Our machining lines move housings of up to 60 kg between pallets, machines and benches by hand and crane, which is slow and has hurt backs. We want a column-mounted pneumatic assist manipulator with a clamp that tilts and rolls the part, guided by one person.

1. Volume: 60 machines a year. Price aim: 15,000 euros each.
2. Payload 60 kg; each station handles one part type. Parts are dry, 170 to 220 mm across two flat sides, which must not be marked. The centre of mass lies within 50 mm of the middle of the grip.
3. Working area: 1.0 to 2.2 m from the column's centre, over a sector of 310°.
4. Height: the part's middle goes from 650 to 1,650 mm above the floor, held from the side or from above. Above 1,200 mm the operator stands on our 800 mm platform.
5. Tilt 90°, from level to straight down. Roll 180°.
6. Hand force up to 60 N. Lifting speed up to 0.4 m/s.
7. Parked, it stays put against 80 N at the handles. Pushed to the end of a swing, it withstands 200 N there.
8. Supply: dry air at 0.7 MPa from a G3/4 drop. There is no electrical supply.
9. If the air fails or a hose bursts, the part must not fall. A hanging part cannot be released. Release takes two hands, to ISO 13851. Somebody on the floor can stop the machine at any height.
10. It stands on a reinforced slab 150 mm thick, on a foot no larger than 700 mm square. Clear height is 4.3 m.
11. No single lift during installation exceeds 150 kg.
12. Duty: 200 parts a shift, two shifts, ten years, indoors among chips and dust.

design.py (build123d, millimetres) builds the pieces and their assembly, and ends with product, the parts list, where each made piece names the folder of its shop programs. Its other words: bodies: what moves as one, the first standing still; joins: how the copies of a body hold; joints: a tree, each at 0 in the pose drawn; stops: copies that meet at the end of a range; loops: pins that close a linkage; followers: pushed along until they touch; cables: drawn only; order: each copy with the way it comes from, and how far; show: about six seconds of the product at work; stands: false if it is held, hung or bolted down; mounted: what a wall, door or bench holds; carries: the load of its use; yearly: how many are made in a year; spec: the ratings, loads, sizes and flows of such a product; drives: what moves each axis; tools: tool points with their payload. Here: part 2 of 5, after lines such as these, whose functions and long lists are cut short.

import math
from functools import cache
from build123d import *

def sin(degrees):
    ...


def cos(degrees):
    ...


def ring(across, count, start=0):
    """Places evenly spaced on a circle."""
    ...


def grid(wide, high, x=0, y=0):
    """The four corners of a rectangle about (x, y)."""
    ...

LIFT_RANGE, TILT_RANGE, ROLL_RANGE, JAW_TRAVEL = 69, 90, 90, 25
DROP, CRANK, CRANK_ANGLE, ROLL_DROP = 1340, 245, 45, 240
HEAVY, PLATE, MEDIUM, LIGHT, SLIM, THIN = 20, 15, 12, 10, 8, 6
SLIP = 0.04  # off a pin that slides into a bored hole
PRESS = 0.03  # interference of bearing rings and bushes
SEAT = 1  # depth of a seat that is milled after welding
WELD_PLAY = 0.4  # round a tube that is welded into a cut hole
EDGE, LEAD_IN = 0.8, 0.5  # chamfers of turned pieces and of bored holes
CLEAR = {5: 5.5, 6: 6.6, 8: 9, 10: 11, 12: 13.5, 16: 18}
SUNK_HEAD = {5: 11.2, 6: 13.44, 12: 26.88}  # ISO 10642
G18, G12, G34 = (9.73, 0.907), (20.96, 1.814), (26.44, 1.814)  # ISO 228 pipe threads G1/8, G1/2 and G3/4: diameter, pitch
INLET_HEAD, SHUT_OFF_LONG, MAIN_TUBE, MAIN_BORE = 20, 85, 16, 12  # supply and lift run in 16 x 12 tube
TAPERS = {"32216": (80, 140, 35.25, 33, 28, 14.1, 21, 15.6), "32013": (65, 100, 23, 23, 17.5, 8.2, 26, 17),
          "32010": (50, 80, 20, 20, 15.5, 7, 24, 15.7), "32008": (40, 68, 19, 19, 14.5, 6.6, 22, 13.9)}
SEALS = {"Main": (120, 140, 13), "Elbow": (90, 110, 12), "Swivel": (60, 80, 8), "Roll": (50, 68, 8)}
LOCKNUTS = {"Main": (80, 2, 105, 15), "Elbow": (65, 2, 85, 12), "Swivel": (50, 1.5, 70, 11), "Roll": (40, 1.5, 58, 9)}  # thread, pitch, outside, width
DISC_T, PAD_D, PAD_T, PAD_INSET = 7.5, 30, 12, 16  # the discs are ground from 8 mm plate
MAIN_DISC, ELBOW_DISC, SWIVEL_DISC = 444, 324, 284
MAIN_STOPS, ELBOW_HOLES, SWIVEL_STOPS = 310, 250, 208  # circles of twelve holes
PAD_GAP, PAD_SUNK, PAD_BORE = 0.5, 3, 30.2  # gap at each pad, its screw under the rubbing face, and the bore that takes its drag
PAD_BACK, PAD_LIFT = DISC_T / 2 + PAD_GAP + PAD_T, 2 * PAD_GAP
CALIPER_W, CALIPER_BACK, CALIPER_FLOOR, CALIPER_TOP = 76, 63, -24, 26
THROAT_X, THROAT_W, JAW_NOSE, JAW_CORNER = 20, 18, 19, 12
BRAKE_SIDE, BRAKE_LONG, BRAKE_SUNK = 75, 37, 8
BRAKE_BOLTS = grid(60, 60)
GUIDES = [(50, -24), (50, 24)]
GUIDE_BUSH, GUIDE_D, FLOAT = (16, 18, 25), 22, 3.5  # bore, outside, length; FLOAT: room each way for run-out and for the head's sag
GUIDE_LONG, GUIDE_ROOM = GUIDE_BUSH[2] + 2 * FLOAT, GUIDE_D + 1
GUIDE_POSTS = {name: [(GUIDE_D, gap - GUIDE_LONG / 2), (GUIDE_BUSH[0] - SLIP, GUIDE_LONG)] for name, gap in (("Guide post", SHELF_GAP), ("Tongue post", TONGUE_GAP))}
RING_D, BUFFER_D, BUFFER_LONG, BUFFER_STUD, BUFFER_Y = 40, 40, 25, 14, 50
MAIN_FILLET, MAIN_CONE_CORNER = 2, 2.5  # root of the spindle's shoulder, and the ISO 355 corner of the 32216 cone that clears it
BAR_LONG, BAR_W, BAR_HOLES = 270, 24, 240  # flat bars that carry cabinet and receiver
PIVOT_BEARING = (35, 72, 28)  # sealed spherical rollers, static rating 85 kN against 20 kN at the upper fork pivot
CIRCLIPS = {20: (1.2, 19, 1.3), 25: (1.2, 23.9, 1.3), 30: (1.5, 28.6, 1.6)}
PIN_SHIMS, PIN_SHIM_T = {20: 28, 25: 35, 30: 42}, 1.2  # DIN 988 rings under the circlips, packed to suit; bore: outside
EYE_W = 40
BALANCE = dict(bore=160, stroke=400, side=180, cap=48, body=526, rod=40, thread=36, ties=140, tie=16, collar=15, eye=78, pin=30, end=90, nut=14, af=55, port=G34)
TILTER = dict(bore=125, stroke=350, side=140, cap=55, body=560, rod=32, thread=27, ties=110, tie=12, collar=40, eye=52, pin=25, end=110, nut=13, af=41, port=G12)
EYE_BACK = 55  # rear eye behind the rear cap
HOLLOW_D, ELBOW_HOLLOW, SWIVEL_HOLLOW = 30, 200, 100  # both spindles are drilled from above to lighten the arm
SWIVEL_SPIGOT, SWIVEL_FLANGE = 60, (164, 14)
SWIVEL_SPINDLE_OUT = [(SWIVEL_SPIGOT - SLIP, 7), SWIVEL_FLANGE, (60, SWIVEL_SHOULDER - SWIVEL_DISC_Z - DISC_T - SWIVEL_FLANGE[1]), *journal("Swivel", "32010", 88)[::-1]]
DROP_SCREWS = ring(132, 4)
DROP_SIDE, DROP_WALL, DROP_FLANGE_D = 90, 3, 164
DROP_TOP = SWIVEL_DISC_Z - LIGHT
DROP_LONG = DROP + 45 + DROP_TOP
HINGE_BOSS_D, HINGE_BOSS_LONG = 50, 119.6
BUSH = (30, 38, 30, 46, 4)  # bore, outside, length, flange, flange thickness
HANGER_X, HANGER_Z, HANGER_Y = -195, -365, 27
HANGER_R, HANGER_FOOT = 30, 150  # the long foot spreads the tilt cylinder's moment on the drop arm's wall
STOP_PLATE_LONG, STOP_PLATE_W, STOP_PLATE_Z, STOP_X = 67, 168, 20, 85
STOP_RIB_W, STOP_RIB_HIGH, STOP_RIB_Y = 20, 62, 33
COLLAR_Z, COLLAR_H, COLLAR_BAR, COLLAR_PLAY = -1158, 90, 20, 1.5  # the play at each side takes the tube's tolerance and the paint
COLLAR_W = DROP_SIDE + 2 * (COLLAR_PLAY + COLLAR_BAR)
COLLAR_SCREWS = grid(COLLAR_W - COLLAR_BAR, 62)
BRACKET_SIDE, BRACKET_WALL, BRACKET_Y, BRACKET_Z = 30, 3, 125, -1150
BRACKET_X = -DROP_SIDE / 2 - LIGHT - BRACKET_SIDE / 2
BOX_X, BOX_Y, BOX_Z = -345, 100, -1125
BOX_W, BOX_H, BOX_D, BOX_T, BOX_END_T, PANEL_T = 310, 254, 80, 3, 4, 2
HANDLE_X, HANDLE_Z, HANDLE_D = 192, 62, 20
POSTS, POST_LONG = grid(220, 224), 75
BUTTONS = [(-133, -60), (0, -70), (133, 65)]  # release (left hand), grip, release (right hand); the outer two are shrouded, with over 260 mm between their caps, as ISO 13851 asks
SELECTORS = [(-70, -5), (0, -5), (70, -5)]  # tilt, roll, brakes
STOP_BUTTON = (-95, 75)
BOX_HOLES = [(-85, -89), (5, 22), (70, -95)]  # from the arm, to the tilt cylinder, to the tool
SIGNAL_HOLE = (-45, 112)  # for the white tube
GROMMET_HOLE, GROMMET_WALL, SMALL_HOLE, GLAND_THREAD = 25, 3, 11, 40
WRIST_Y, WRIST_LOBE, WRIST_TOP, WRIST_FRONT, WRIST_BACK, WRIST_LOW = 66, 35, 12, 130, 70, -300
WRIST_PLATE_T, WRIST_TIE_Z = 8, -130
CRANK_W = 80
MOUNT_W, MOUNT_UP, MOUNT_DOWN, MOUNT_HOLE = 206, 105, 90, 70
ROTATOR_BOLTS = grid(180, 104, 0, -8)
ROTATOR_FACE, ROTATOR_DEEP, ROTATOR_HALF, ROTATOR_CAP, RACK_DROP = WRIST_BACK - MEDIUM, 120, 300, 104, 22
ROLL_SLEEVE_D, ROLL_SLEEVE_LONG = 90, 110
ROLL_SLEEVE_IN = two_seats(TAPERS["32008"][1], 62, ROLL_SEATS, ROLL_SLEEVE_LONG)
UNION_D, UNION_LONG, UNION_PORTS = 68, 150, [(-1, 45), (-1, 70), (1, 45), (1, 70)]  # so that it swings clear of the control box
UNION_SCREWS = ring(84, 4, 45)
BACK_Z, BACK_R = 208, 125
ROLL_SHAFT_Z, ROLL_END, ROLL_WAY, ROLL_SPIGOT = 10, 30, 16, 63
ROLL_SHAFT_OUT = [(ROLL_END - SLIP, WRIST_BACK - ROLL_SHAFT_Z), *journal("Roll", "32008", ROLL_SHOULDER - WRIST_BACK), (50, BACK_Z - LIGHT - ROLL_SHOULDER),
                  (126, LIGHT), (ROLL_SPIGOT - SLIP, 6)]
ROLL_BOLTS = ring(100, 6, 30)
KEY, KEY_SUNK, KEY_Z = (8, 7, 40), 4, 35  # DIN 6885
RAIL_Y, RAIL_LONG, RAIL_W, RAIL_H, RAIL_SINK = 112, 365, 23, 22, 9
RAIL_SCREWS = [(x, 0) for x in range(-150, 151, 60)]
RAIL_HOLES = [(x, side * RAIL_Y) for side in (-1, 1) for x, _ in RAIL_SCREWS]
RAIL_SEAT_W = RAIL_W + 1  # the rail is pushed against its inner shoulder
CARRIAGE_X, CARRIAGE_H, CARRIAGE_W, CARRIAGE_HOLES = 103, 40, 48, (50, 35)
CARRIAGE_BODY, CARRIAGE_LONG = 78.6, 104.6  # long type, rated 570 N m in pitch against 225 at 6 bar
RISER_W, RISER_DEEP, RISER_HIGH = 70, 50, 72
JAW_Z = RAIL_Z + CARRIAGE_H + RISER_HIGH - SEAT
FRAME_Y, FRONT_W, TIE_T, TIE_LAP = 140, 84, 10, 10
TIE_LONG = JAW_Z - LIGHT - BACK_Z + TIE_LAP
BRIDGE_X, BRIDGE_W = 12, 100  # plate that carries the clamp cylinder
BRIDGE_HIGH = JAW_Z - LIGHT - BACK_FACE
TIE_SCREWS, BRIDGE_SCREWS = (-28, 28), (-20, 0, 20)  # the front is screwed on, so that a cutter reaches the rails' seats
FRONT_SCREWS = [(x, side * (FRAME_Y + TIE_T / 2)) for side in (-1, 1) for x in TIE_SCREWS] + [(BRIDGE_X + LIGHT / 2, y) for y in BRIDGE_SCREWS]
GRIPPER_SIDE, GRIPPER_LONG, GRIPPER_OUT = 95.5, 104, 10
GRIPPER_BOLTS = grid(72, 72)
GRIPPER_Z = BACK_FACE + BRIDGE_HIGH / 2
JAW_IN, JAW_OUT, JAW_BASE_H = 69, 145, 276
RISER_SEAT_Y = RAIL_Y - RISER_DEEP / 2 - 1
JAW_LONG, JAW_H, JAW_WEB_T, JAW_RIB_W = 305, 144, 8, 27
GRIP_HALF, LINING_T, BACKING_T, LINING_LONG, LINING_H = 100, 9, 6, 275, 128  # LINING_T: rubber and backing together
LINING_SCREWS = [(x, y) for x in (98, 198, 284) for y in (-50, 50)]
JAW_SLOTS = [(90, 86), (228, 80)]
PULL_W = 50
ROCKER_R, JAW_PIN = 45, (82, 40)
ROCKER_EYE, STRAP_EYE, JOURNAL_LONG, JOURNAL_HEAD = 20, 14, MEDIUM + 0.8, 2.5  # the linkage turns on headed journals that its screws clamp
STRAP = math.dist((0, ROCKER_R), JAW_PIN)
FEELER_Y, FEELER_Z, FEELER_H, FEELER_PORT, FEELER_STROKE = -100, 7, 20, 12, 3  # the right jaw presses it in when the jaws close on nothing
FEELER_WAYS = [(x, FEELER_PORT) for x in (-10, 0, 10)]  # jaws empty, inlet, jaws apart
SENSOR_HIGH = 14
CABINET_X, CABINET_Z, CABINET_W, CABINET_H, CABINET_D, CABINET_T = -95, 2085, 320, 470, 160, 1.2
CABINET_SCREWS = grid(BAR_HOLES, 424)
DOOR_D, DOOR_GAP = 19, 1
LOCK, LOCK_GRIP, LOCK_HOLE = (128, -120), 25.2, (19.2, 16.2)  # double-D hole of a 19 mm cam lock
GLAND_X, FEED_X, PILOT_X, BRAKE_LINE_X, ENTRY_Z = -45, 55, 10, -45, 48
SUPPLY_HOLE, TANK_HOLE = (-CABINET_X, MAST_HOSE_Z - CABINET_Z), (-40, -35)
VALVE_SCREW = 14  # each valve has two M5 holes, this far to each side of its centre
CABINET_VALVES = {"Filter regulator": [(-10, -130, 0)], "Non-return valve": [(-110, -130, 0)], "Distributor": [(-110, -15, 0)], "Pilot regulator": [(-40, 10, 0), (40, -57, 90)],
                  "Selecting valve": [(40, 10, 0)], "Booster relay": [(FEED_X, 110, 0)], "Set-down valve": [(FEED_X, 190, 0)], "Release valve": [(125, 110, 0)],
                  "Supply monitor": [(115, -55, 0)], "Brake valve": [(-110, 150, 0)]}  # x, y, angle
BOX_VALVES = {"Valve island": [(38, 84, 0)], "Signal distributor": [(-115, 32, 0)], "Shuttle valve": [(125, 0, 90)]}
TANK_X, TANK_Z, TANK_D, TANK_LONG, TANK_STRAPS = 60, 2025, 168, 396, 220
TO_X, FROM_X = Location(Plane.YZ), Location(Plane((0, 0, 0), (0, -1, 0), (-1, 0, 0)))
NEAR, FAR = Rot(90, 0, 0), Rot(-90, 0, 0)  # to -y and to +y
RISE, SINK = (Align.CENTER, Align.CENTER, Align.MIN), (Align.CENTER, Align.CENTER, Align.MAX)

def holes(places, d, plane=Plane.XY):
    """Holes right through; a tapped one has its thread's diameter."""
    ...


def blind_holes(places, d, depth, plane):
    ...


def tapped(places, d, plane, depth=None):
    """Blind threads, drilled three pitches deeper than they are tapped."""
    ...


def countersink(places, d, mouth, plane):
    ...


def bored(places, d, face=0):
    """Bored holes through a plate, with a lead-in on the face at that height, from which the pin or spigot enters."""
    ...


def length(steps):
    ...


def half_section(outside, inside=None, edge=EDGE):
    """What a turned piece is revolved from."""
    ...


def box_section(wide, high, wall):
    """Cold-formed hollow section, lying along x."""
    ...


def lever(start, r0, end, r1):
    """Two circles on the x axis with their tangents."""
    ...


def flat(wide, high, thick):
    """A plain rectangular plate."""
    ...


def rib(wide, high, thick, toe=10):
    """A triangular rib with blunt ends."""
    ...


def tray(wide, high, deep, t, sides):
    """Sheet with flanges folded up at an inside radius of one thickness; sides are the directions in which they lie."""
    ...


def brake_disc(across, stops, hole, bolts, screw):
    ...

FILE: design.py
def make_swivel_spindle():
    with BuildPart() as spindle:
        revolve(half_section(SWIVEL_SPINDLE_OUT), Axis.Z)
        holes(DROP_SCREWS, 12)
        blind_holes([(0, 0)], HOLLOW_D, SWIVEL_HOLLOW, Plane.XY.offset(length(SWIVEL_SPINDLE_OUT)))
    return spindle.part


def make_swivel_disc():
    with BuildPart() as disc:
        add(brake_disc(SWIVEL_DISC, SWIVEL_STOPS, CLEAR[12], DROP_SCREWS, 12))
        bored([(0, 0)], SWIVEL_SPIGOT, DISC_T)
    return disc.part


# ---------------------------------------------------------------- brake calipers


def make_caliper():
    """The cylinder is screwed under it; one bore guides the moving pad and ends as the pocket of the fixed one."""
    half, floor, top = CALIPER_W / 2, Plane((0, 0, CALIPER_FLOOR), (1, 0, 0), (0, 0, -1)), Plane.XY.offset(CALIPER_TOP)
    with BuildPart() as body:
        with Locations((-half, 0, CALIPER_FLOOR)):
            Box(half + CALIPER_BACK, CALIPER_W, CALIPER_TOP - CALIPER_FLOOR, align=(Align.MIN, Align.CENTER, Align.MIN))
        with Locations((THROAT_X, 0)):
            Box(CALIPER_W, CALIPER_W, THROAT_W, align=(Align.MAX, Align.CENTER, Align.CENTER), mode=Mode.SUBTRACT)
        with BuildSketch(top):
            corner = [(-half, half), (JAW_CORNER - JAW_NOSE, half), (-JAW_NOSE, half - JAW_CORNER)]
            Polygon(*[(x, -y) for x, y in corner], *corner[::-1], align=None)
        extrude(amount=-CALIPER_TOP, mode=Mode.SUBTRACT)
        blind_holes([(0, 0)], PAD_BORE, PAD_BACK - CALIPER_FLOOR, floor)
        countersink([(0, 0)], PAD_BORE, PAD_BORE + 2 * LEAD_IN, floor)
        holes([(0, 0)], 6)
        tapped(BRAKE_BOLTS, 6, floor)
        holes(GUIDES, GUIDE_BUSH[1] - PRESS)
        for face, deep in ((floor, -CALIPER_FLOOR), (top, CALIPER_TOP)):
            blind_holes(GUIDES, GUIDE_ROOM, deep - GUIDE_BUSH[2] / 2, face)
        countersink(GUIDES, GUIDE_BUSH[1] - PRESS, GUIDE_BUSH[1] + 2 * LEAD_IN, Plane.XY.offset(GUIDE_BUSH[2] / 2))
    return body.part


def guide(name):
    with BuildPart() as post:
        revolve(half_section(GUIDE_POSTS[name]), Axis.Z)
        tapped([(0, 0)], 10, Plane((0, 0, 0), z_dir=(0, 0, -1)))
    return post.part


def make_guide_post():
    return guide("Guide post")


def make_tongue_post():
    return guide("Tongue post")


# ---------------------------------------------------------------- drop arm and control station


def make_drop_flange():
    with BuildPart() as flange:
        Cylinder(DROP_FLANGE_D / 2, LIGHT, align=RISE)
        holes(DROP_SCREWS, CLEAR[12])
    return flange.part


def make_drop_arm():
    """Its top end is at x = 0."""
    with BuildPart() as tube:
        extrude(box_section(DROP_SIDE, DROP_SIDE, DROP_WALL), DROP_LONG)
        holes([(DROP + DROP_TOP, 0)], HINGE_BOSS_D, Plane.XZ)
    return tube.part


HINGE_BOSS_OUT, HINGE_BOSS_IN = [(HINGE_BOSS_D - 0.2, HINGE_BOSS_LONG)], [(BUSH[1] - PRESS, HINGE_BOSS_LONG)]


def make_hinge_boss():
    with BuildPart() as boss:
        revolve(half_section(HINGE_BOSS_OUT, HINGE_BOSS_IN), Axis.Z)
    return boss.part


def make_hanger_lug():
    root = -HANGER_X - DROP_SIDE / 2
    with BuildPart() as lug:
        with BuildSketch():
            Circle(HANGER_R)
            Polygon((0, -HANGER_R), (root, -HANGER_R), (root, HANGER_FOOT - HANGER_R), (-HANGER_R * sin(30), HANGER_R * cos(30)), align=None)
        extrude(amount=LIGHT)
        bored([(0, 0)], TILTER["pin"])
    return lug.part


def make_stop_plate():
    with BuildPart() as plate:
        with BuildSketch() as outline:
            with Locations((DROP_SIDE / 2, 0)):
                Rectangle(STOP_PLATE_LONG, STOP_PLATE_W, align=(Align.MIN, Align.CENTER))
            fillet(outline.vertices(), 4)
        extrude(amount=LIGHT)
        holes([(STOP_X, 0)], 10)
    return plate.part


def make_stop_rib():
    return rib(STOP_RIB_W, STOP_RIB_HIGH, THIN, 6)


def make_collar_front():
    with BuildPart() as plate:
        with BuildSketch():
            RectangleRounded(COLLAR_W, COLLAR_H, 3)
        extrude(amount=LIGHT)
        holes(COLLAR_SCREWS, CLEAR[10])
    return plate.part


def make_collar_back():
    return flat(COLLAR_W, COLLAR_H, LIGHT)


COLLAR_BAR_LONG = DROP_SIDE - 1.5  # short of the tube, so that the screws squeeze it


def make_collar_bar():
    with BuildPart() as bar:
        Box(COLLAR_BAR, COLLAR_H, COLLAR_BAR_LONG, align=RISE)
        tapped([(0, y) for _, y in COLLAR_SCREWS[:2]], 10, Plane.XY.offset(COLLAR_BAR_LONG))
    return bar.part


CROSS_LONG, LEG_LONG = BRACKET_Y + 50, BRACKET_X - BOX_X - THIN


def bracket_tube(long):
    """One end is mitred; the lengths are the centre line's."""
    with BuildPart() as tube:
        extrude(box_section(BRACKET_SIDE, BRACKET_SIDE, BRACKET_WALL), long + BRACKET_SIDE)
        split(bisect_by=Plane((long, 0, 0), z_dir=(1, -1, 0)), keep=Keep.BOTTOM)
    return tube.part


def make_bracket_cross():
    return bracket_tube(CROSS_LONG)


def make_bracket_leg():
    return bracket_tube(LEG_LONG)


def make_bracket_pad():
    return flat(80, 56, THIN)


def valve_screws(places):
    """Each place is x, y and the valve's angle, if it is turned."""
    return [(x + u, y + v) for x, y, *angle in places for u, v in ring(2 * VALVE_SCREW, 2, *angle)]


CABINET_VALVE_SCREWS, BOX_VALVE_SCREWS = (valve_screws(sum(valves.values(), [])) for valves in (CABINET_VALVES, BOX_VALVES))


def make_control_box():
    with BuildPart() as box:
        add(tray(BOX_W, BOX_H, BOX_D, BOX_T, (0, 180)))
        holes(POSTS + BOX_VALVE_SCREWS, CLEAR[5])
        holes(BOX_HOLES, GROMMET_HOLE)
        holes([SIGNAL_HOLE], SMALL_HOLE)
    return box.part


def make_box_end():
    """Closes the box above and below; its ears carry the handles."""
    with BuildPart() as plate:
        with BuildSketch():
            half = BOX_W / 2
            Polygon((-half, 0), (half, 0), (HANDLE_X + 14, HANDLE_Z - 11), (HANDLE_X, BOX_D), (-HANDLE_X, BOX_D), (-HANDLE_X - 14, HANDLE_Z - 11), align=None)
            with Locations((-HANDLE_X, HANDLE_Z), (HANDLE_X, HANDLE_Z)):
                Circle(BOX_D - HANDLE_Z)
        extrude(amount=BOX_END_T)
        holes([(-HANDLE_X, HANDLE_Z), (HANDLE_X, HANDLE_Z)], CLEAR[8])
    return plate.part


def make_handle():
    with BuildPart() as bar:
        Cylinder(HANDLE_D / 2, BOX_H, align=RISE)
        tapped([(0, 0)], 8, Plane.XY.offset(BOX_H))
        tapped([(0, 0)], 8, Plane((0, 0, 0), z_dir=(0, 0, -1)))
    return bar.part


def make_button_panel():  # 22 mm holes for IEC 60947-5-1 operators
    with BuildPart() as panel:
        with BuildSketch():
            RectangleRounded(BOX_W - 2 * BOX_T - 2, BOX_H - 2, 2)
        extrude(amount=PANEL_T)
        holes(POSTS, CLEAR[5])
        holes(BUTTONS + SELECTORS + [STOP_BUTTON], 22.5)
    return panel.part


# ---------------------------------------------------------------- tilting body


def make_wrist_cheek():
    with BuildPart() as cheek:
        with BuildSketch():
            Circle(WRIST_LOBE)
            Polygon((0, WRIST_TOP), (-WRIST_LOBE * cos(45), -WRIST_LOBE * sin(45)), (WRIST_BACK, MOUNT_UP - ROLL_DROP + 15), (WRIST_BACK, WRIST_LOW),
                    (WRIST_FRONT, WRIST_LOW), (WRIST_FRONT, WRIST_TOP), align=None)
        extrude(amount=SLIM)
        holes([(0, 0)], BUSH[0] + 1)  # the cranks that are welded on it carry the pin
    return cheek.part


def make_crank():
    with BuildPart() as crank:
        with BuildSketch():
            with Locations((CRANK / 2, 0)):
                SlotCenterToCenter(CRANK, CRANK_W)
        extrude(amount=LIGHT)
        bored([(0, 0)], BUSH[0])
        bored([(CRANK, 0)], TILTER["pin"])
    return crank.part


def make_wrist_top():
    return flat(WRIST_FRONT - WRIST_BACK, 2 * WRIST_Y, WRIST_TOP)


def make_wrist_front():
    """The roll axis is the origin."""
    with BuildPart() as plate:
        with Locations((0, ROLL_DROP + WRIST_LOW / 2)):
            Box(2 * WRIST_Y, -WRIST_LOW, WRIST_PLATE_T, align=RISE)
        holes([(0, 0)], ROLL_SLEEVE_D + WELD_PLAY)
    return plate.part


def make_rotator_mount():
    with BuildPart() as plate:
        with BuildSketch():
            with Locations((0, (MOUNT_UP - MOUNT_DOWN) / 2)):
                RectangleRounded(MOUNT_W, MOUNT_UP + MOUNT_DOWN, 10)
        extrude(amount=MEDIUM)
        bored([(0, 0)], MOUNT_HOLE)
        holes(ROTATOR_BOLTS, CLEAR[10])
    return plate.part


def make_roll_sleeve():
    with BuildPart() as housing:
        revolve(half_section([(ROLL_SLEEVE_D, ROLL_SLEEVE_LONG)], ROLL_SLEEVE_IN), Axis.Z)
    return housing.part


def make_roll_shaft():  # hollow for the clamp's four tubes
    with BuildPart() as shaft:
        revolve(half_section(ROLL_SHAFT_OUT, [(ROLL_WAY, length(ROLL_SHAFT_OUT))]), Axis.Z)
        holes(ROLL_BOLTS, CLEAR[10])
        with BuildSketch(Plane((0, ROLL_END / 2 - KEY_SUNK, KEY_Z - ROLL_SHAFT_Z), (0, 0, 1), (0, 1, 0))):
            SlotOverall(KEY[2], KEY[0])
        extrude(amount=KEY[1], mode=Mode.SUBTRACT)
    return shaft.part


# ---------------------------------------------------------------- clamp


def make_clamp_back():
    with BuildPart() as plate:
        with BuildSketch():
            Circle(BACK_R)
            with Locations((0, -RAIL_Y), (0, RAIL_Y)):
                RectangleRounded(RAIL_LONG, 2 * (FRAME_Y - RAIL_Y), 6)
        extrude(amount=LIGHT)
        with Locations(*[(0, side * (RAIL_Y + (RAIL_SEAT_W - RAIL_W) / 2), LIGHT) for side in (-1, 1)]):
            Box(RAIL_LONG, RAIL_SEAT_W, SEAT, align=SINK, mode=Mode.SUBTRACT)
        bored([(0, 0)], ROLL_SPIGOT)
        holes(ROLL_BOLTS, 10)
        holes(RAIL_HOLES, 6)
        holes(ROTATOR_BOLTS, 12)  # for the key of the rotator's screws
    return plate.part


def make_clamp_tie():
    with BuildPart() as tie:
        with BuildSketch():
            Polygon((-40, 0), (40, 0), (40, 35), (56, TIE_LONG), (-56, TIE_LONG), (-40, 35), align=None)
        extrude(amount=TIE_T)
        tapped([(x, 0) for x in TIE_SCREWS], 5, Plane((0, TIE_LONG, TIE_T / 2), (1, 0, 0), (0, 1, 0)))
    return tie.part


def make_clamp_front():
    with BuildPart() as plate:
        with BuildSketch():
            Rectangle(FRONT_W, 2 * (FRAME_Y + TIE_T + 2))
            with Locations((0, FEELER_Y + FEELER_PORT)):
                SlotOverall(32, 12, mode=Mode.SUBTRACT)
        extrude(amount=LIGHT)
        holes([(0, 0)], 10)
        holes(valve_screws([(0, FEELER_Y)]), 5)
        holes(FRONT_SCREWS, CLEAR[5])
        countersink(FRONT_SCREWS, CLEAR[5], SUNK_HEAD[5], Plane.XY.offset(LIGHT))
    return plate.part


def make_clamp_bridge():
    with BuildPart() as plate:
        Box(BRIDGE_W, BRIDGE_HIGH, LIGHT, align=RISE)
        holes([(0, 0)], 24)
        holes(GRIPPER_BOLTS, CLEAR[10])
        tapped([(x, 0) for x in BRIDGE_SCREWS], 5, Plane((0, BRIDGE_HIGH / 2, LIGHT / 2), (1, 0, 0), (0, 1, 0)))
    return plate.part


def make_riser():
    with BuildPart() as block:
        Box(RISER_W, RISER_DEEP, RISER_HIGH, align=RISE)
        holes(grid(*CARRIAGE_HOLES), CLEAR[6])
    return block.part


JAW_SCREWS = [place for side in (-1, 1) for place in grid(*CARRIAGE_HOLES, CARRIAGE_X, side * RAIL_Y)]


def make_jaw_base():
    with BuildPart() as plate:
        with BuildSketch():
            with Locations(((JAW_IN + JAW_OUT) / 2, 0)):
                RectangleRounded(JAW_OUT - JAW_IN, JAW_BASE_H, 3)
        extrude(amount=MEDIUM)
        with Locations(*[(CARRIAGE_X, side * (RISER_SEAT_Y + RISER_DEEP)) for side in (-1, 1)]):
            Box(JAW_OUT, 2 * RISER_DEEP, SEAT, align=RISE, mode=Mode.SUBTRACT)  # the risers' seats
        holes(JAW_SCREWS, CLEAR[6])
        countersink(JAW_SCREWS, CLEAR[6], SUNK_HEAD[6], Plane.XY.offset(MEDIUM))
        holes([JAW_PIN], 8)
    return plate.part


def make_jaw_web():
    """x runs from the jaw's root to its tip."""
    with BuildPart() as web:
        with BuildSketch():
            Rectangle(JAW_LONG - THIN, JAW_H, align=(Align.MIN, Align.CENTER))
            for x, long in JAW_SLOTS:
                with Locations((x, 0)):
                    RectangleRounded(long, 26, 5, mode=Mode.SUBTRACT)
        extrude(amount=JAW_WEB_T)
        holes(LINING_SCREWS, 6)
    return web.part


def make_jaw_rib():
    return flat(JAW_LONG - THIN, JAW_RIB_W, THIN)


def make_jaw_cross():
    return flat(JAW_RIB_W, JAW_H - 2 * THIN, THIN)


def make_jaw_tip():
    return flat(JAW_RIB_W + JAW_WEB_T, JAW_H, THIN)


def lining_sheet(thick, hole):
    with BuildPart() as sheet:
        with BuildSketch():
            with Locations((JAW_LONG - LINING_LONG / 2, 0)):
                RectangleRounded(LINING_LONG, LINING_H, 4)
        extrude(amount=thick)
        holes(LINING_SCREWS, hole)
    return sheet.part


def make_jaw_lining():
    """Pale rubber: at a friction of 0.7, 1415 N a jaw holds 3.4 times the payload."""
    return lining_sheet(LINING_T - BACKING_T, 15)


def make_lining_backing():
    with BuildPart() as backing:
        add(lining_sheet(BACKING_T, CLEAR[6]))
        countersink(LINING_SCREWS, CLEAR[6], SUNK_HEAD[6], Plane.XY.offset(BACKING_T))
    return backing.part


def make_pull_lug():  # the clamp cylinder draws the left jaw by it
    with BuildPart() as lug:
        with BuildSketch():
            Circle(PULL_W / 2)
            Rectangle(JAW_Z - GRIPPER_Z, PULL_W, align=(Align.MIN, Align.CENTER))
        extrude(amount=PLATE)
        holes([(0, 0)], CLEAR[12])
    return lug.part


def make_rocker():
    with BuildPart() as rocker:
        with BuildSketch():
            add(lever(-ROCKER_R, 14, 0, 28))
            add(lever(0, 28, ROCKER_R, 14))
        extrude(amount=MEDIUM)
        holes([(0, 0)], ROCKER_EYE)
        holes(ring(2 * ROCKER_R, 2), 8)
    return rocker.part


def make_strap():
    with BuildPart() as strap:
        with BuildSketch():
            with Locations((STRAP / 2, 0)):
                SlotCenterToCenter(STRAP, 26)
        extrude(amount=MEDIUM)
        holes([(0, 0), (STRAP, 0)], STRAP_EYE)
    return strap.part


def journal_steps(eye):
    return [(eye - 2 * SLIP, JOURNAL_LONG), (eye + 6, JOURNAL_HEAD)]


def headed_journal(eye, screw):
    with BuildPart() as part:
        revolve(half_section(journal_steps(eye), edge=LEAD_IN), Axis.Z)
        holes([(0, 0)], screw + 0.5)
    return part.part


def make_rocker_journal():
    return headed_journal(ROCKER_EYE, 10)


def make_strap_journal():
    return headed_journal(STRAP_EYE, 8)


# ---------------------------------------------------------------- cabinet

CABINET_ENTRIES = [(GLAND_X, 1, GLAND_THREAD + 0.5), (FEED_X, 1, GROMMET_HOLE), (BRAKE_LINE_X, -1, GROMMET_HOLE), (PILOT_X, 1, SMALL_HOLE)]  # x, top or bottom, diameter


def make_cabinet():
    with BuildPart() as cabinet:
        add(tray(CABINET_W, CABINET_H, CABINET_D, CABINET_T, (0, 90, 180, 270)))
        holes(CABINET_SCREWS, CLEAR[8])
        holes(CABINET_VALVE_SCREWS, CLEAR[5])
        holes([SUPPLY_HOLE, TANK_HOLE], GROMMET_HOLE)
        for x, side, d in CABINET_ENTRIES:
            blind_holes([(0, 0)], d, 5, Plane((x, side * CABINET_H / 2, ENTRY_Z), z_dir=(0, side, 0)))
    return cabinet.part


def make_door():
    with BuildPart() as door:
        add(tray(CABINET_W, CABINET_H, DOOR_D, CABINET_T, (0, 90, 180, 270)))
        with BuildSketch():
            with Locations((-LOCK[0], LOCK[1])):
                Circle(LOCK_HOLE[0] / 2)
                Rectangle(2 * LOCK_HOLE[0], LOCK_HOLE[1], mode=Mode.INTERSECT)
        extrude(amount=CABINET_T, mode=Mode.SUBTRACT)
    return door.part


def make_keeper():
    return flat(14, 40, 3)


# ---------------------------------------------------------------- bought parts

SOCKET = {5: (8.5, 4), 6: (10, 5), 8: (13, 6), 10: (16, 8), 12: (18, 10), 16: (24, 14)}  # head, key
SCREWS = {  # standard, thread, length; class 10.9 or better, set with medium thread locker
    "Jack screw": ("ISO4762", 12, 40), "Flange bolt": ("ISO4762", 16, 50), "Disc screw": ("ISO4762", 8, 20), "Platform screw": ("ISO4762", 12, 45),
    "Cap screw": ("ISO4762", 8, 12), "Hub screw": ("ISO4762", 12, 40), "Root screw": ("ISO4762", 12, 30), "Drop screw": ("ISO4762", 12, 30),
    "Lid screw": ("ISO4762", 8, 20), "Stop screw": ("ISO4762", 12, 25), "Elbow stop screw": ("ISO10642", 12, 40), "Tilt stop": ("ISO4762", 10, 30),
    "Collar screw": ("ISO4762", 10, 25), "Platform brake screw": ("ISO4762", 10, 45), "Shelf screw": ("ISO4762", 10, 25), "Tongue screw": ("ISO4762", 10, 20),
    "Brake screw": ("ISO4762", 6, 40), "Pad screw": ("ISO10642", 6, 16), "Clip screw": ("ISO4762", 5, 10), "Carrier screw": ("ISO4762", 8, 10),
    "Tank screw": ("ISO4762", 8, 12), "Valve screw": ("ISO7380", 5, 10), "Post screw": ("ISO7380", 5, 10), "Handle screw": ("ISO4762", 8, 16),
    "Rotator screw": ("ISO4762", 10, 25), "Union screw": ("ISO4762", 6, 16), "Roll screw": ("ISO4762", 10, 20), "Rail screw": ("ISO4762", 6, 20),
    "Jaw screw": ("ISO10642", 6, 90), "Lining screw": ("ISO10642", 6, 12), "Gripper screw": ("ISO4762", 10, 25), "Pull screw": ("ISO4762", 12, 90),
    "Feeler screw": ("ISO4762", 5, 30), "Lock screw": ("ISO7380", 5, 8), "Rocker screw": ("ISO4762", 10, 25), "Strap screw": ("ISO4762", 8, 25),
    "Front screw": ("ISO10642", 5, 20),
}


def hexagon(flats, high, z=0, mode=Mode.ADD):
    with BuildSketch(Plane.XY.offset(z)) as outline:
        RegularPolygon(flats / 2, 6, major_radius=False)
    extrude(outline.sketch, high, mode=mode)


@cache
def standard_screw(standard, d, long):
    head, key = SOCKET[d]
    shank = [(0, -long), (d / 2 - 0.6, -long), (d / 2, 0.6 - long)]
    if standard == "ISO10642":
        top, key, outline = 0, key - 1, [(d / 2, -0.62 * d), (1.12 * d, 0)]
    elif standard == "ISO7380":
        top, key, outline = 0.55 * d, key - 1, [(d / 2, 0), (0.95 * d, 0), (0.95 * d, 0.08 * d), (0.72 * d, 0.37 * d), (0.4 * d, 0.55 * d)]
    else:
        top, outline = d, [(d / 2, 0), (head / 2, 0), (head / 2, 0.9 * d), (head / 2 - 0.1 * d, d)]
    with BuildPart() as screw_:
        with BuildSketch(Plane.XZ):
            Polygon(*shank, *outline, (0, top), align=None)
        revolve(axis=Axis.Z)
        deep = d * (0.55 if standard == "ISO4762" else 0.38)
        hexagon(key, deep, top - deep, Mode.SUBTRACT)
    return screw_.part


def screw(name):
    return standard_screw(*SCREWS[name])


@cache
def make_nut(d, flats, high):
    with BuildPart() as nut:
        hexagon(flats, high)
        holes([(0, 0)], d)
    return nut.part


def make_anchor():  # what lies in the concrete is left off
    with BuildPart() as anchor:
        Cylinder(8, PLATE + 42, align=RISE)
        with Locations((0, 0, PLATE)):
            Cylinder(15, 3, align=RISE)
        hexagon(24, 14.8, PLATE + 3)
    return anchor.part


def taper_geometry(code):
    bore, outside, wide, cone, _, roller, _, angle = TAPERS[code]
    lean = angle - 1.8
    slant = (bore + outside) / 4 / sin(lean)
    half = math.degrees(math.asin(roller / 2 / slant))
    return lean, slant, half, wide - 0.53 * cone - slant * cos(lean)


@cache
def make_cup(code):
    """Its back is at z = 0."""
    _, outside, _, _, cup, *_ = TAPERS[code]
    lean, _, half, apex = taper_geometry(code)
    slope = sin(lean + half) / cos(lean + half)
    with BuildPart() as outer:
        with BuildSketch(Plane.XZ):
            Polygon((0.04 - apex * slope, 0), (outside / 2 - 1, 0), (outside / 2, 1), (outside / 2, cup), (0.04 + (cup - apex) * slope, cup), align=None)
        revolve(axis=Axis.Z)
    return outer.part


@cache
def make_cone(code):
    """Inner ring with its rollers as one band; its back is at the bearing's full width."""
    bore, _, wide, cone, _, roller, *_ = TAPERS[code]
    lean, _, half, apex = taper_geometry(code)
    low, high = wide - 0.87 * cone, wide - 0.19 * cone
    corner = MAIN_CONE_CORNER if code == "32216" else 1
    inner, outer = ([(z - apex) * sin(a) / cos(a) for z in (low, high - 0.08 * cone)] for a in (lean - half, lean + half))
    with BuildPart() as part:
        with BuildSketch(Plane.XZ):
            Polygon((bore / 2, wide - cone), (inner[0] + 0.12 * roller, wide - cone), (inner[0] + 0.12 * roller, low + 0.2 * roller), (outer[0], low), (outer[1], high - 0.08 * cone),
                    (inner[1] + 0.4 * roller, high), (inner[1] + 0.4 * roller, wide), (bore / 2 + corner, wide), (bore / 2, wide - corner), align=None)
        revolve(axis=Axis.Z)
    return part.part


def make_pivot_outer():
    bore, outside, wide = PIVOT_BEARING
    with BuildPart() as outer:
        revolve(half_section([(outside, wide)], [(60, 1), (47.1, 2.95), (58.1, wide - 7.9), (47.1, 2.95), (60, 1)], 0.4), Axis.Z)
    return outer.part


def make_pivot_inner():
    bore, _, wide = PIVOT_BEARING
    with BuildPart() as inner:
        revolve(half_section([(47, 4), (58, wide - 8), (47, 4)], [(bore, wide)], 0.4), Axis.Z)  # the rollers as one band
    return inner.part


@cache
def make_ring(outside, bore, thick):
    with BuildPart() as washer:
        Cylinder(outside / 2, thick, align=RISE)
        holes([(0, 0)], bore)
    return washer.part


def make_seal(size):
    """Its air side is at z = 0."""
    shaft, outside, wide = SEALS[size]
    r, room = shaft / 2, (outside - shaft) / 2
    shell = [(0.93, 0), (1, 0.1), (1, 0.9), (0.93, 1), (0.76, 1), (0.72, 0.28)]
    lip = [(0.3, 0.28), (0.4, 0.8), (0.25, 0.95), (0, 0.72), (0.2, 0.28), (0.22, 0)]
    with BuildPart() as seal:
        with BuildSketch(Plane.XZ):
            Polygon(*[(r + a * room, b * wide) for a, b in shell + lip], align=None)
        revolve(axis=Axis.Z)
    return seal.part


def make_locknut(size):
    thread, _, outside, wide = LOCKNUTS[size]
    with BuildPart() as nut:
        revolve(half_section([(outside - 9, 2), (outside, wide - 2)], [(thread, wide)], 0.5), Axis.Z)
        with PolarLocations(outside / 2, 4):
            Box(6, 7, wide, align=RISE, mode=Mode.SUBTRACT)
    return nut.part


def make_bush():
    bore, outside, long, flange, thick = BUSH
    with BuildPart() as bush:
        revolve(half_section([(flange, thick), (outside, long - thick)], [(bore, long)], 0.5), Axis.Z)
    return bush.part


@cache
def make_circlip(bore):
    thick, groove, _ = CIRCLIPS[bore]
    with BuildPart() as clip:
        with BuildSketch():
            Circle(groove / 2 + 3.4)
            Circle(groove / 2, mode=Mode.SUBTRACT)
            Rectangle(4.2, bore, align=(Align.CENTER, Align.MAX), mode=Mode.SUBTRACT)
        extrude(amount=thick)
    return clip.part


def make_pin_shim(bore):
    return make_ring(PIN_SHIMS[bore], bore + 0.1, PIN_SHIM_T)


def make_door_clip():
    with BuildPart() as clip:
        with BuildSketch():
            Circle(4.5)
            Circle(2, mode=Mode.SUBTRACT)
            Rectangle(3.3, 5, align=(Align.CENTER, Align.MAX), mode=Mode.SUBTRACT)
        extrude(amount=0.7)
    return clip.part


def make_buffer():
    with BuildPart() as buffer:
        Cylinder(BUFFER_D / 2, BUFFER_LONG, align=RISE)
        fillet(buffer.edges().sort_by(Axis.Z)[-1], 3)
        Cylinder(4, BUFFER_STUD, align=SINK)
    return buffer.part


def make_brake_pad():
    with BuildPart() as pad:
        revolve(half_section([(PAD_D, PAD_T)], edge=LEAD_IN), Axis.Z)
        holes([(0, 0)], CLEAR[6])
        countersink([(0, 0)], CLEAR[6], SUNK_HEAD[6], Plane.XY.offset(PAD_T - PAD_SUNK))
        blind_holes([(0, 0)], SUNK_HEAD[6], PAD_SUNK, Plane.XY.offset(PAD_T))
    return pad.part


def make_key():
    with BuildPart() as key:
        with BuildSketch():
            SlotOverall(KEY[2], KEY[0])
        extrude(amount=KEY[1])
    return key.part


def make_nipple():
    with BuildPart() as nipple:
        Cylinder(3, 5.5, align=SINK)
        hexagon(7, 3)
        Cylinder(2.4, 8, align=RISE)
        with Locations((0, 0, 7.5)):
            Sphere(3.25)
    return nipple.part


def ports(c):
    """Heights of a tie-rod cylinder's rear and front port above its rear eye."""
    return EYE_BACK + c["cap"] / 2, EYE_BACK + c["body"] - c["cap"] / 2


def cylinder_caps(c, port_side):
    """Both end caps with their tie rods and the rear eye, whose centre is the origin."""
    front = EYE_BACK + c["body"]
    with BuildPart() as caps:
        for z in (EYE_BACK, front - c["cap"]):
            with BuildSketch(Plane.XY.offset(z)):
                RectangleRounded(c["side"], c["side"], 12)
            extrude(amount=c["cap"])
        with Locations(*[(x, y, EYE_BACK) for x, y in grid(c["ties"], c["ties"])]):
            Cylinder(c["tie"] / 2, c["body"] + (18 if c is BALANCE else 0), align=RISE)
        if c is BALANCE:
            with BuildSketch(Plane.XY.offset(front)):
                with Locations(*grid(c["ties"], c["ties"])):
                    RegularPolygon(12, 6, major_radius=False)
            extrude(amount=13)
        with Locations((0, 0, front)):
            Cylinder(c["rod"] * 0.95, c["collar"], align=RISE)
        with BuildSketch(Plane.XZ):
            Circle(c["pin"])
            Polygon((-c["pin"], 0), (c["pin"], 0), (c["pin"] + 14, EYE_BACK), (-c["pin"] - 14, EYE_BACK), align=None)
            Circle(c["pin"] / 2, mode=Mode.SUBTRACT)
        extrude(amount=c["eye"] / 2, both=True)
        blind_holes([(0, 0)], c["rod"] + 0.1, c["collar"] + c["cap"], Plane.XY.offset(front + c["collar"]))
        for z in ports(c):
            blind_holes([(0, 0)], c["port"][0], 14, Plane((port_side * c["side"] / 2, 0, z), z_dir=(port_side, 0, 0)))
            blind_holes([(0, 0)], 12, 3, Plane((0, -c["side"] / 2, z), z_dir=(0, -1, 0)))  # cushion screw
    return caps.part


def cylinder_barrel(c):
    with BuildPart() as barrel:
        with Locations((0, 0, EYE_BACK + c["cap"])):
            Cylinder(c["bore"] / 2 + 4.5, c["body"] - 2 * c["cap"], align=RISE)
        holes([(0, 0)], c["bore"])
    return barrel.part


def cylinder_rod(c, shut):
    """Rod and piston; the centre of the rod eye is the origin."""
    bottom, shoulder = EYE_BACK + c["cap"] - shut, -c["end"] - c["nut"]
    with BuildPart() as rod:
        with Locations((0, 0, bottom)):
            Cylinder(c["bore"] / 2 - 0.3, c["body"] - 2 * c["cap"] - c["stroke"], align=RISE)
            Cylinder(c["rod"] / 2, shoulder - bottom, align=RISE)
        with Locations((0, 0, shoulder)):
            Cylinder(c["thread"] / 2, c["nut"] + 42, align=RISE)
    return rod.part


def rod_eye(c):
    with BuildPart() as eye:
        with Locations((0, 0, -c["end"])):
            Cylinder(c["af"] / 2, c["end"] - 36, align=RISE)
        with BuildSketch(Plane.XZ):
            Circle(c["pin"] + 4)
            Rectangle(c["af"] - 8, 40, align=(Align.CENTER, Align.MAX))
            Circle(c["pin"] / 2, mode=Mode.SUBTRACT)
        extrude(amount=EYE_W / 2, both=True)
        blind_holes([(0, 0)], c["thread"], 46, Plane((0, 0, -c["end"]), z_dir=(0, 0, -1)))
    return eye.part


def make_brake_cylinder():
    """Its front face is at z = 0."""
    with BuildPart() as body:
        with BuildSketch():
            RectangleRounded(BRAKE_SIDE, BRAKE_SIDE, 6)
            with GridLocations(24, BRAKE_SIDE, 2, 2):
                Rectangle(5, 6, mode=Mode.SUBTRACT)  # sensor grooves
        extrude(amount=-BRAKE_LONG)
        holes(BRAKE_BOLTS, CLEAR[6])
        blind_holes(BRAKE_BOLTS, 11, BRAKE_SUNK, Plane((0, 0, -BRAKE_LONG), z_dir=(0, 0, -1)))
        blind_holes([(0, 0)], 20.1, 12, Plane.XY)
        blind_holes([(0, 0)], 50, 20, Plane.XY.offset(-12))
        blind_holes([(0, 0)], G18[0], 8, Plane((BRAKE_SIDE / 2, 0, -BRAKE_LONG + 11), z_dir=(1, 0, 0)))
    return body.part


ROD_OUT = -CALIPER_FLOOR - PAD_BACK


def make_brake_piston():
    with BuildPart() as piston:
        with Locations((0, 0, -32)):
            Cylinder(24.95, 15, align=RISE)
            Cylinder(10, 32 + ROD_OUT, align=RISE)
        blind_holes([(0, 0)], 6, 13, Plane.XY.offset(ROD_OUT))
    return piston.part


GRIPPER_PORTS = (-12, 12 - GRIPPER_LONG)

def make_clamp_cylinder():
    """Its front face is at z = 0."""
    with BuildPart() as body:
        with BuildSketch():
            RectangleRounded(GRIPPER_SIDE, GRIPPER_SIDE, 10)
        extrude(amount=-GRIPPER_LONG)
        blind_holes(GRIPPER_BOLTS, 10, 20, Plane.XY)
        blind_holes([(0, 0)], 20.1, 20, Plane.XY)
        blind_holes([(0, 0)], 76, 2 * JAW_TRAVEL + 14, Plane.XY.offset(-20))
        blind_holes([(0, 0)], 60, 2, Plane((0, 0, -GRIPPER_LONG), z_dir=(0, 0, -1)))
        for z in GRIPPER_PORTS:
            blind_holes([(0, 0)], G18[0], 8, Plane((GRIPPER_SIDE / 2, 0, z), z_dir=(1, 0, 0)))
    return body.part


def make_clamp_piston():
    """Drawn right in."""
    bottom = -34 - 2 * JAW_TRAVEL
    with BuildPart() as piston:
        with Locations((0, 0, bottom)):
            Cylinder(37.95, 14, align=RISE)
            Cylinder(10, GRIPPER_OUT - bottom, align=RISE)
        blind_holes([(0, 0)], 12, 22, Plane.XY.offset(GRIPPER_OUT))
    return piston.part


ROTATOR_PORT = ROTATOR_HALF - 16


def make_rotator():
    """Gear case and two barrels in one line; its mounting face is at z = 0, the pinion's axis is z."""
    rack = Plane((0, -RACK_DROP, -ROTATOR_DEEP / 2 - 8), (0, 1, 0), (1, 0, 0))
    with BuildPart() as body:
        with BuildSketch():
            with Locations((0, -8)):
                RectangleRounded(200, 136, 6)
        extrude(amount=-ROTATOR_DEEP)
        Cylinder(MOUNT_HOLE / 2 - SLIP, 4, align=RISE)
        with BuildSketch(rack):
            RectangleRounded(ROTATOR_CAP - 8, ROTATOR_CAP - 8, 14)
        extrude(amount=ROTATOR_HALF - 32, both=True)
        for side in (-1, 1):
            end = rack.offset(side * ROTATOR_HALF)
            with BuildSketch(end):
                RectangleRounded(ROTATOR_CAP, ROTATOR_CAP, 8)
            extrude(amount=-side * 32)
            with BuildSketch(end):
                with Locations(*grid(74, 74)):
                    Circle(9)  # tie-rod nuts, sunk
                Circle(22)
            extrude(amount=-side * 6, mode=Mode.SUBTRACT)
            blind_holes([(0, 0)], G18[0], 8, Plane((side * ROTATOR_PORT, ROTATOR_CAP / 2 - RACK_DROP, rack.origin.Z), z_dir=(0, 1, 0)))
        holes([(0, 0)], 50.1)
        blind_holes([(0, 0)], 60.5, 60.1, Plane.XY.offset(-29.95))
        blind_holes(ROTATOR_BOLTS, 10, 18, Plane.XY)
        blind_holes(UNION_SCREWS, 6, 12, Plane((0, 0, -ROTATOR_DEEP), z_dir=(0, 0, -1)))
    return body.part


def make_rotator_pinion():
    with BuildPart() as pinion:
        Cylinder(25, ROTATOR_DEEP, align=SINK)
        with Locations((0, 0, -30)):
            Cylinder(30, 60, align=SINK)  # its teeth as a plain ring
        blind_holes([(0, 0)], ROLL_END, 52, Plane.XY)
        holes([(0, 0)], 24)
        Box(KEY[0], ROLL_END / 2 + 3.3, ROTATOR_DEEP, align=(Align.CENTER, Align.MIN, Align.MAX), mode=Mode.SUBTRACT)  # for the shaft's key and the union's driver
    return pinion.part


def make_union():
    """Its flange is at z = 0."""
    with BuildPart() as body:
        with BuildSketch():
            RectangleRounded(74, 74, 7)
        extrude(amount=8)
        Cylinder(UNION_D / 2, UNION_LONG, align=RISE)
        holes(UNION_SCREWS, CLEAR[6])
        blind_holes([(0, 0)], 24.1, 110, Plane((0, 0, 0), z_dir=(0, 0, -1)))
        blind_holes([(0, 0)], 32.5, 10.1, Plane.XY.offset(30.05))
        for side, z in UNION_PORTS:
            blind_holes([(0, 0)], 14.4, 10, Plane((side * UNION_D / 2, 0, z), z_dir=(side, 0, 0)))
    return body.part


ROTOR_WAYS = ring(13, 4, 45)


def make_union_rotor():
    """Its driver lies in the pinion's keyway; the four tubes are plugged into its end before it goes in."""
    with BuildPart() as rotor:
        with Locations((0, 0, -25)):
            Cylinder(12 - SLIP, 134.9, align=RISE)
            Box(KEY[0] - 0.2, ROLL_END / 2 + 2, 20, align=(Align.CENTER, Align.MAX, Align.MIN))
        with Locations((0, 0, 20)):
            Cylinder(16, 10, align=RISE)
        blind_holes(ROTOR_WAYS, 4.2, 12, Plane((0, 0, -25), z_dir=(0, 0, -1)))
    return rotor.part


def rail_section(play):
    w, n, h = RAIL_W / 2 + play, 8.3 + play, RAIL_H
    right = [(w, -play), (w, 0.45 * h), (n, 0.58 * h), (n, 0.68 * h), (w, 0.8 * h), (w, h + play)]
    with BuildSketch(Plane.YZ) as section:
        Polygon(*right, *[(-x, z) for x, z in right[::-1]], align=None)
    return section.sketch


def make_rail():
    with BuildPart() as rail:
        extrude(rail_section(0), RAIL_LONG / 2, both=True)
        holes(RAIL_SCREWS, 7)
        blind_holes(RAIL_SCREWS, 11, RAIL_SINK, Plane.XY.offset(RAIL_H))
    return rail.part


def make_carriage():
    with BuildPart() as carriage:
        with Locations((0, 0, 5.5)):
            Box(CARRIAGE_BODY, CARRIAGE_W, CARRIAGE_H - 5.5, align=RISE)
            Box(CARRIAGE_LONG, CARRIAGE_W - 1.5, CARRIAGE_H - 8, align=RISE)
        extrude(rail_section(0.1), CARRIAGE_LONG, both=True, mode=Mode.SUBTRACT)
        blind_holes(grid(*CARRIAGE_HOLES), 6, 9, Plane.XY.offset(CARRIAGE_H))
    return carriage.part


FEELER_NOSE, FEELER_TIP = 38, JAW_IN - JAW_TRAVEL + FEELER_STROKE


def make_feeler():
    with BuildPart() as valve:
        with Locations((FEELER_NOSE, 0)):
            Box(60, 36, FEELER_H, align=(Align.MAX, Align.CENTER, Align.MIN))
        holes(valve_screws([(0, 0)]), CLEAR[5])
        blind_holes([(0, FEELER_Z)], 8.1, 18, Plane.YZ.offset(FEELER_NOSE))
        blind_holes([(x, -y) for x, y in FEELER_WAYS], 4.2, 10, Plane((0, 0, 0), (1, 0, 0), (0, 0, -1)))
    return valve.part


def make_feeler_plunger():
    with BuildPart() as plunger:
        with Locations(Plane((FEELER_TIP, 0, FEELER_Z), z_dir=(1, 0, 0))):
            Cylinder(4, 24, align=SINK)
        chamfer(plunger.edges().sort_by(Axis.X)[-1], 1)
    return plunger.part


VALVE_SIZES = {"Filter regulator": (60, 60, 70, 0), "Non-return valve": (44, 36, 62, 0), "Distributor": (40, 130, 62, 0), "Pilot regulator": (50, 50, 50, 34),
               "Selecting valve": (60, 36, 40, 0), "Booster relay": (70, 70, 66, 64), "Set-down valve": (60, 40, 66, 0), "Release valve": (44, 36, 40, 20),
               "Supply monitor": (44, 36, 40, 20), "Brake valve": (60, 36, 40, 0),
               "Valve island": (110, 46, 48, 0), "Signal distributor": (60, 20, 20, 0), "Shuttle valve": (40, 20, 20, 0)}  # wide, high, deep, knob or dome
PORT_Z, STUB = 28, 8
RIGHT, ABOVE, LEFT, BELOW, FRONT = 0, 90, 180, 270, None
MAIN_PORT = (MAIN_TUBE, 0, ENTRY_Z - CABINET_T)
PORTS = {  # face, tube, and the place: along a side and over the back, or x and y on the front; "on" is the second leg of a tee
    "Filter regulator": {"in": (RIGHT, *MAIN_PORT), "out": (LEFT, *MAIN_PORT), "control": (FRONT, 4, 22, 22)},
    "Non-return valve": {"in": (RIGHT, *MAIN_PORT), "out": (ABOVE, *MAIN_PORT)},
    "Distributor": {"in": (BELOW, *MAIN_PORT), "relay": (ABOVE, *MAIN_PORT), "empty": (RIGHT, 6, 25),
                    "receiver": (FRONT, 10, 0, -55), "loaded": (FRONT, 6, 0, -25), "tool": (FRONT, 8, 0, 15), "brakes": (FRONT, 6, 0, 50)},
    "Pilot regulator": {"in": (LEFT, 6), "out": (RIGHT, 6)},
    "Selecting valve": {"empty": (LEFT, 6), "loaded": (BELOW, 6), "out": (ABOVE, 6, -5), "load": (RIGHT, 4, -8), "unload": (RIGHT, 4, 8)},
    "Booster relay": {"in": (LEFT, *MAIN_PORT), "out": (ABOVE, *MAIN_PORT), "pilot": (BELOW, 6, -10)},
    "Set-down valve": {"in": (BELOW, *MAIN_PORT), "out": (ABOVE, *MAIN_PORT), "pilot": (LEFT, 4, 0, 20), "on": (RIGHT, 4, -10, 20), "sense": (RIGHT, 4, 10, 48)},
    "Release valve": {"in": (ABOVE, 4, 12), "sense": (ABOVE, 4, -12), "on": (BELOW, 4, -10), "out": (FRONT, 4, -16, 12)},
    "Supply monitor": {"in": (BELOW, 4), "out": (ABOVE, 4, -14)},
    "Brake valve": {"in": (FRONT, 6, 0, -8), "arm": (RIGHT, 6, 9), "column": (FRONT, 6, -20, 0), "pilot": (RIGHT, 4, -9)},
    "Valve island": {"in": (LEFT, 8, 0, 36), "raise": (BELOW, 8, -39, 34), "lower": (BELOW, 8, -26, 34), "left": (BELOW, 6, -10, 38), "right": (BELOW, 6, 1, 38),
                     "close": (BELOW, 6, 13, 38), "open": (BELOW, 6, 24, 38), "raise pilot": (LEFT, 4, -4, 12), "lower pilot": (LEFT, 4, 8, 12),
                     "left pilot": (BELOW, 4, -8, 10), "right pilot": (BELOW, 4, 2, 10), "close pilot": (BELOW, 4, 14, 10), "open pilot": (LEFT, 4, -16, 38)},
    "Signal distributor": {"in": (ABOVE, 4, 0, 10), "brakes": (RIGHT, 4, 0, 10),
                           **{to: (BELOW, 4, 11 * (k - 2), 10) for k, to in enumerate(("release", "run", "grip", "tilt", "roll"))}},
    "Shuttle valve": {"release": (RIGHT, 4, 5, 10), "empty": (LEFT, 4, 5, 10), "out": (ABOVE, 4, 0, 10)},
}


def mouth(name, key):
    """A push-in port; its z points out of it."""
    wide, high, deep, _ = VALVE_SIZES[name]
    face, _, *place = PORTS[name][key]
    u, v = place + [0, PORT_Z][len(place):]
    return Pos(u, v, deep + STUB) if face is FRONT else Rot(0, 0, face) * Pos((high if face % 180 else wide) / 2 + STUB, u, v) * TO_X


@cache
def make_valve(name):
    """Its back is at z = 0."""
    wide, high, deep, knob = VALVE_SIZES[name]
    with BuildPart() as valve:
        with BuildSketch():
            RectangleRounded(wide, high, 3)
        extrude(amount=deep)
        if knob:
            Cylinder(knob / 2, deep + 30, align=RISE)
        if name == "Filter regulator":
            with Locations((0, -high / 2 - 30, ENTRY_Z), (0, high / 2 + 12, ENTRY_Z)):
                Cylinder(22, 64, rotation=(90, 0, 0))  # bowl and knob
            Cylinder(20, deep + 18, align=RISE)  # gauge
        for key, (_, tube, *_) in PORTS[name].items():
            with Locations(mouth(name, key)):
                Cylinder(tube / 2 + 2, STUB + 1, align=SINK)
                Cylinder(tube / 2 + 0.1, STUB - 2, align=SINK, mode=Mode.SUBTRACT)
        blind_holes(valve_screws([(0, 0)]), 5, 11, Plane((0, 0, 0), (1, 0, 0), (0, 0, -1)))
    return valve.part


@cache
def make_operator(kind):
    """A hand valve for a 22 mm hole; the panel's face is at z = 0."""
    with BuildPart() as button:
        Cylinder(11, 42, align=SINK)
        Cylinder(15, 8, align=RISE)
        if kind == "push":
            Cylinder(11.5, 12, align=RISE)
        elif kind == "shrouded":
            Cylinder(18, 22, align=RISE)
            blind_holes([(0, 0)], 30, 14, Plane.XY.offset(22))
            Cylinder(11.5, 12, align=RISE)
        elif kind == "turn":
            Box(7, 28, 24, align=RISE)
        else:
            Cylinder(9, 20, align=RISE)
            with Locations((0, 0, 20)):
                Cone(20, 16, 10, align=RISE)
    return button.part


def make_post():
    with BuildPart() as post:
        hexagon(8, POST_LONG)
        blind_holes([(0, 0)], 5, 12, Plane.XY.offset(POST_LONG))
        blind_holes([(0, 0)], 5, 12, Plane((0, 0, 0), z_dir=(0, 0, -1)))
    return post.part


TANK_Y, TANK_PORT_Z = 3 + TANK_D / 2, -130


def make_receiver():
    """Its two straps lie on y = 0."""
    with BuildPart() as tank:
        with Locations((0, TANK_Y, 0)):
            Cylinder(TANK_D / 2, TANK_LONG)
        fillet(tank.edges().filter_by(GeomType.CIRCLE), 50)
        with Locations((0, 0, -TANK_STRAPS / 2), (0, 0, TANK_STRAPS / 2)):
            Box(BAR_LONG, 3, 30, align=(Align.CENTER, Align.MIN, Align.CENTER))
            Box(60, 12, 30, align=(Align.CENTER, Align.MIN, Align.CENTER))
        with Locations(Plane((-TANK_D / 2 - 8, TANK_Y, TANK_PORT_Z), z_dir=(1, 0, 0))):
            Cylinder(15, 14, align=RISE)
            Cylinder(G12[0] / 2, 13, align=RISE, mode=Mode.SUBTRACT)
        with Locations(Plane((TANK_D / 2 * cos(52), TANK_Y + TANK_D / 2 * sin(52), 0), z_dir=(cos(52), sin(52), 0))):
            Cylinder(9, 20)
            blind_holes([(0, 0)], G18[0], 9, Plane.XY.offset(10))
        blind_holes([(0, 0)], G18[0], 9, Plane((0, TANK_Y, -TANK_LONG / 2), z_dir=(0, 0, -1)))
        holes(grid(BAR_HOLES, TANK_STRAPS), CLEAR[8], Plane.XZ)
    return tank.part


FITTINGS = {"small": (G18, 7, 14, 12, 14, 22), "large": (G12, 11, 24, 20, 22, 32), "lift": (G34, 12, 32, 28, 24, 40)}  # thread, its length, flats, body, rise, reach


@cache
def make_elbow_fitting(size):
    """The tube leaves it along x."""
    (d, _), deep, flats, body, rise, reach = FITTINGS[size]
    with BuildPart() as fitting:
        Cylinder(d / 2, deep, align=SINK)
        hexagon(flats, 5)
        Cylinder(body / 2 - 0.5, rise, align=RISE)
        with Locations(Plane((-body / 2, 0, rise), z_dir=(1, 0, 0))):
            Cylinder(body / 2, reach + body / 2, align=RISE)
    return fitting.part


def pilot_mouth(size):
    *_, body, rise, _ = FITTINGS[size]
    return Pos(0, body / 2 + 7, rise - body / 2 + 5) * FAR


@cache
def make_blocking_valve(size):
    with BuildPart() as valve:
        add(make_elbow_fitting(size))
        with Locations(pilot_mouth(size)):
            Cylinder(4.5, 12, align=SINK)
    return valve.part


CLAMP_TEE = Pos(-12, 0, FITTINGS["small"][4]) * FROM_X  # second leg of the clamp check valve's inlet


def make_clamp_check_valve():
    with BuildPart() as valve:
        add(make_blocking_valve("small"))
        with Locations(CLAMP_TEE):
            Cylinder(4.5, 7, align=SINK)
    return valve.part


RUPTURE_LONG, SENSOR_MOUTHS = 40, [Pos(30, y, SENSOR_HIGH / 2) * TO_X for y in (-5, 5)]


def port_adapter(size, high):
    """Screws into a port, and offers the same port again."""
    (d, _), deep, flats, *_ = FITTINGS[size]
    with BuildPart() as adapter:
        Cylinder(d / 2, deep, align=SINK)
        hexagon(flats, high)
        blind_holes([(0, 0)], d, deep + 1, Plane.XY.offset(high))
    return adapter.part


def make_grip_sensor():
    with BuildPart() as sensor:
        add(port_adapter("small", SENSOR_HIGH))
        with Locations((6, 0, 1)):
            Box(24, 20, SENSOR_HIGH - 2, align=(Align.MIN, Align.CENTER, Align.MIN))
        with Locations(*SENSOR_MOUTHS):
            Cylinder(2.1, 8, align=SINK, mode=Mode.SUBTRACT)
    return sensor.part


def make_straight_fitting(size, body, long):
    (d, _), deep, flats, *_ = FITTINGS[size]
    with BuildPart() as fitting:
        Cylinder(d / 2, deep, align=SINK)
        hexagon(flats, 6)
        Cylinder(body / 2, long, align=RISE)
    return fitting.part


def make_inlet():
    with BuildPart() as inlet:
        add(port_adapter("lift", INLET_HEAD))
        Cylinder(11, 34, align=SINK)
        holes([(0, 0)], MAIN_BORE + 0.2)
        blind_holes([(0, 0)], MAIN_TUBE + 0.2, 20, Plane((0, 0, -34), z_dir=(0, 0, -1)))
    return inlet.part


def make_shut_off():  # its sleeve is drawn open and in one with it
    with BuildPart() as valve:
        add(make_straight_fitting("lift", 20, SHUT_OFF_LONG))
        with Locations((0, 0, 14)):
            Cylinder(22, 44, align=RISE)
        holes([(0, 0)], MAIN_BORE + 0.2)
    return valve.part
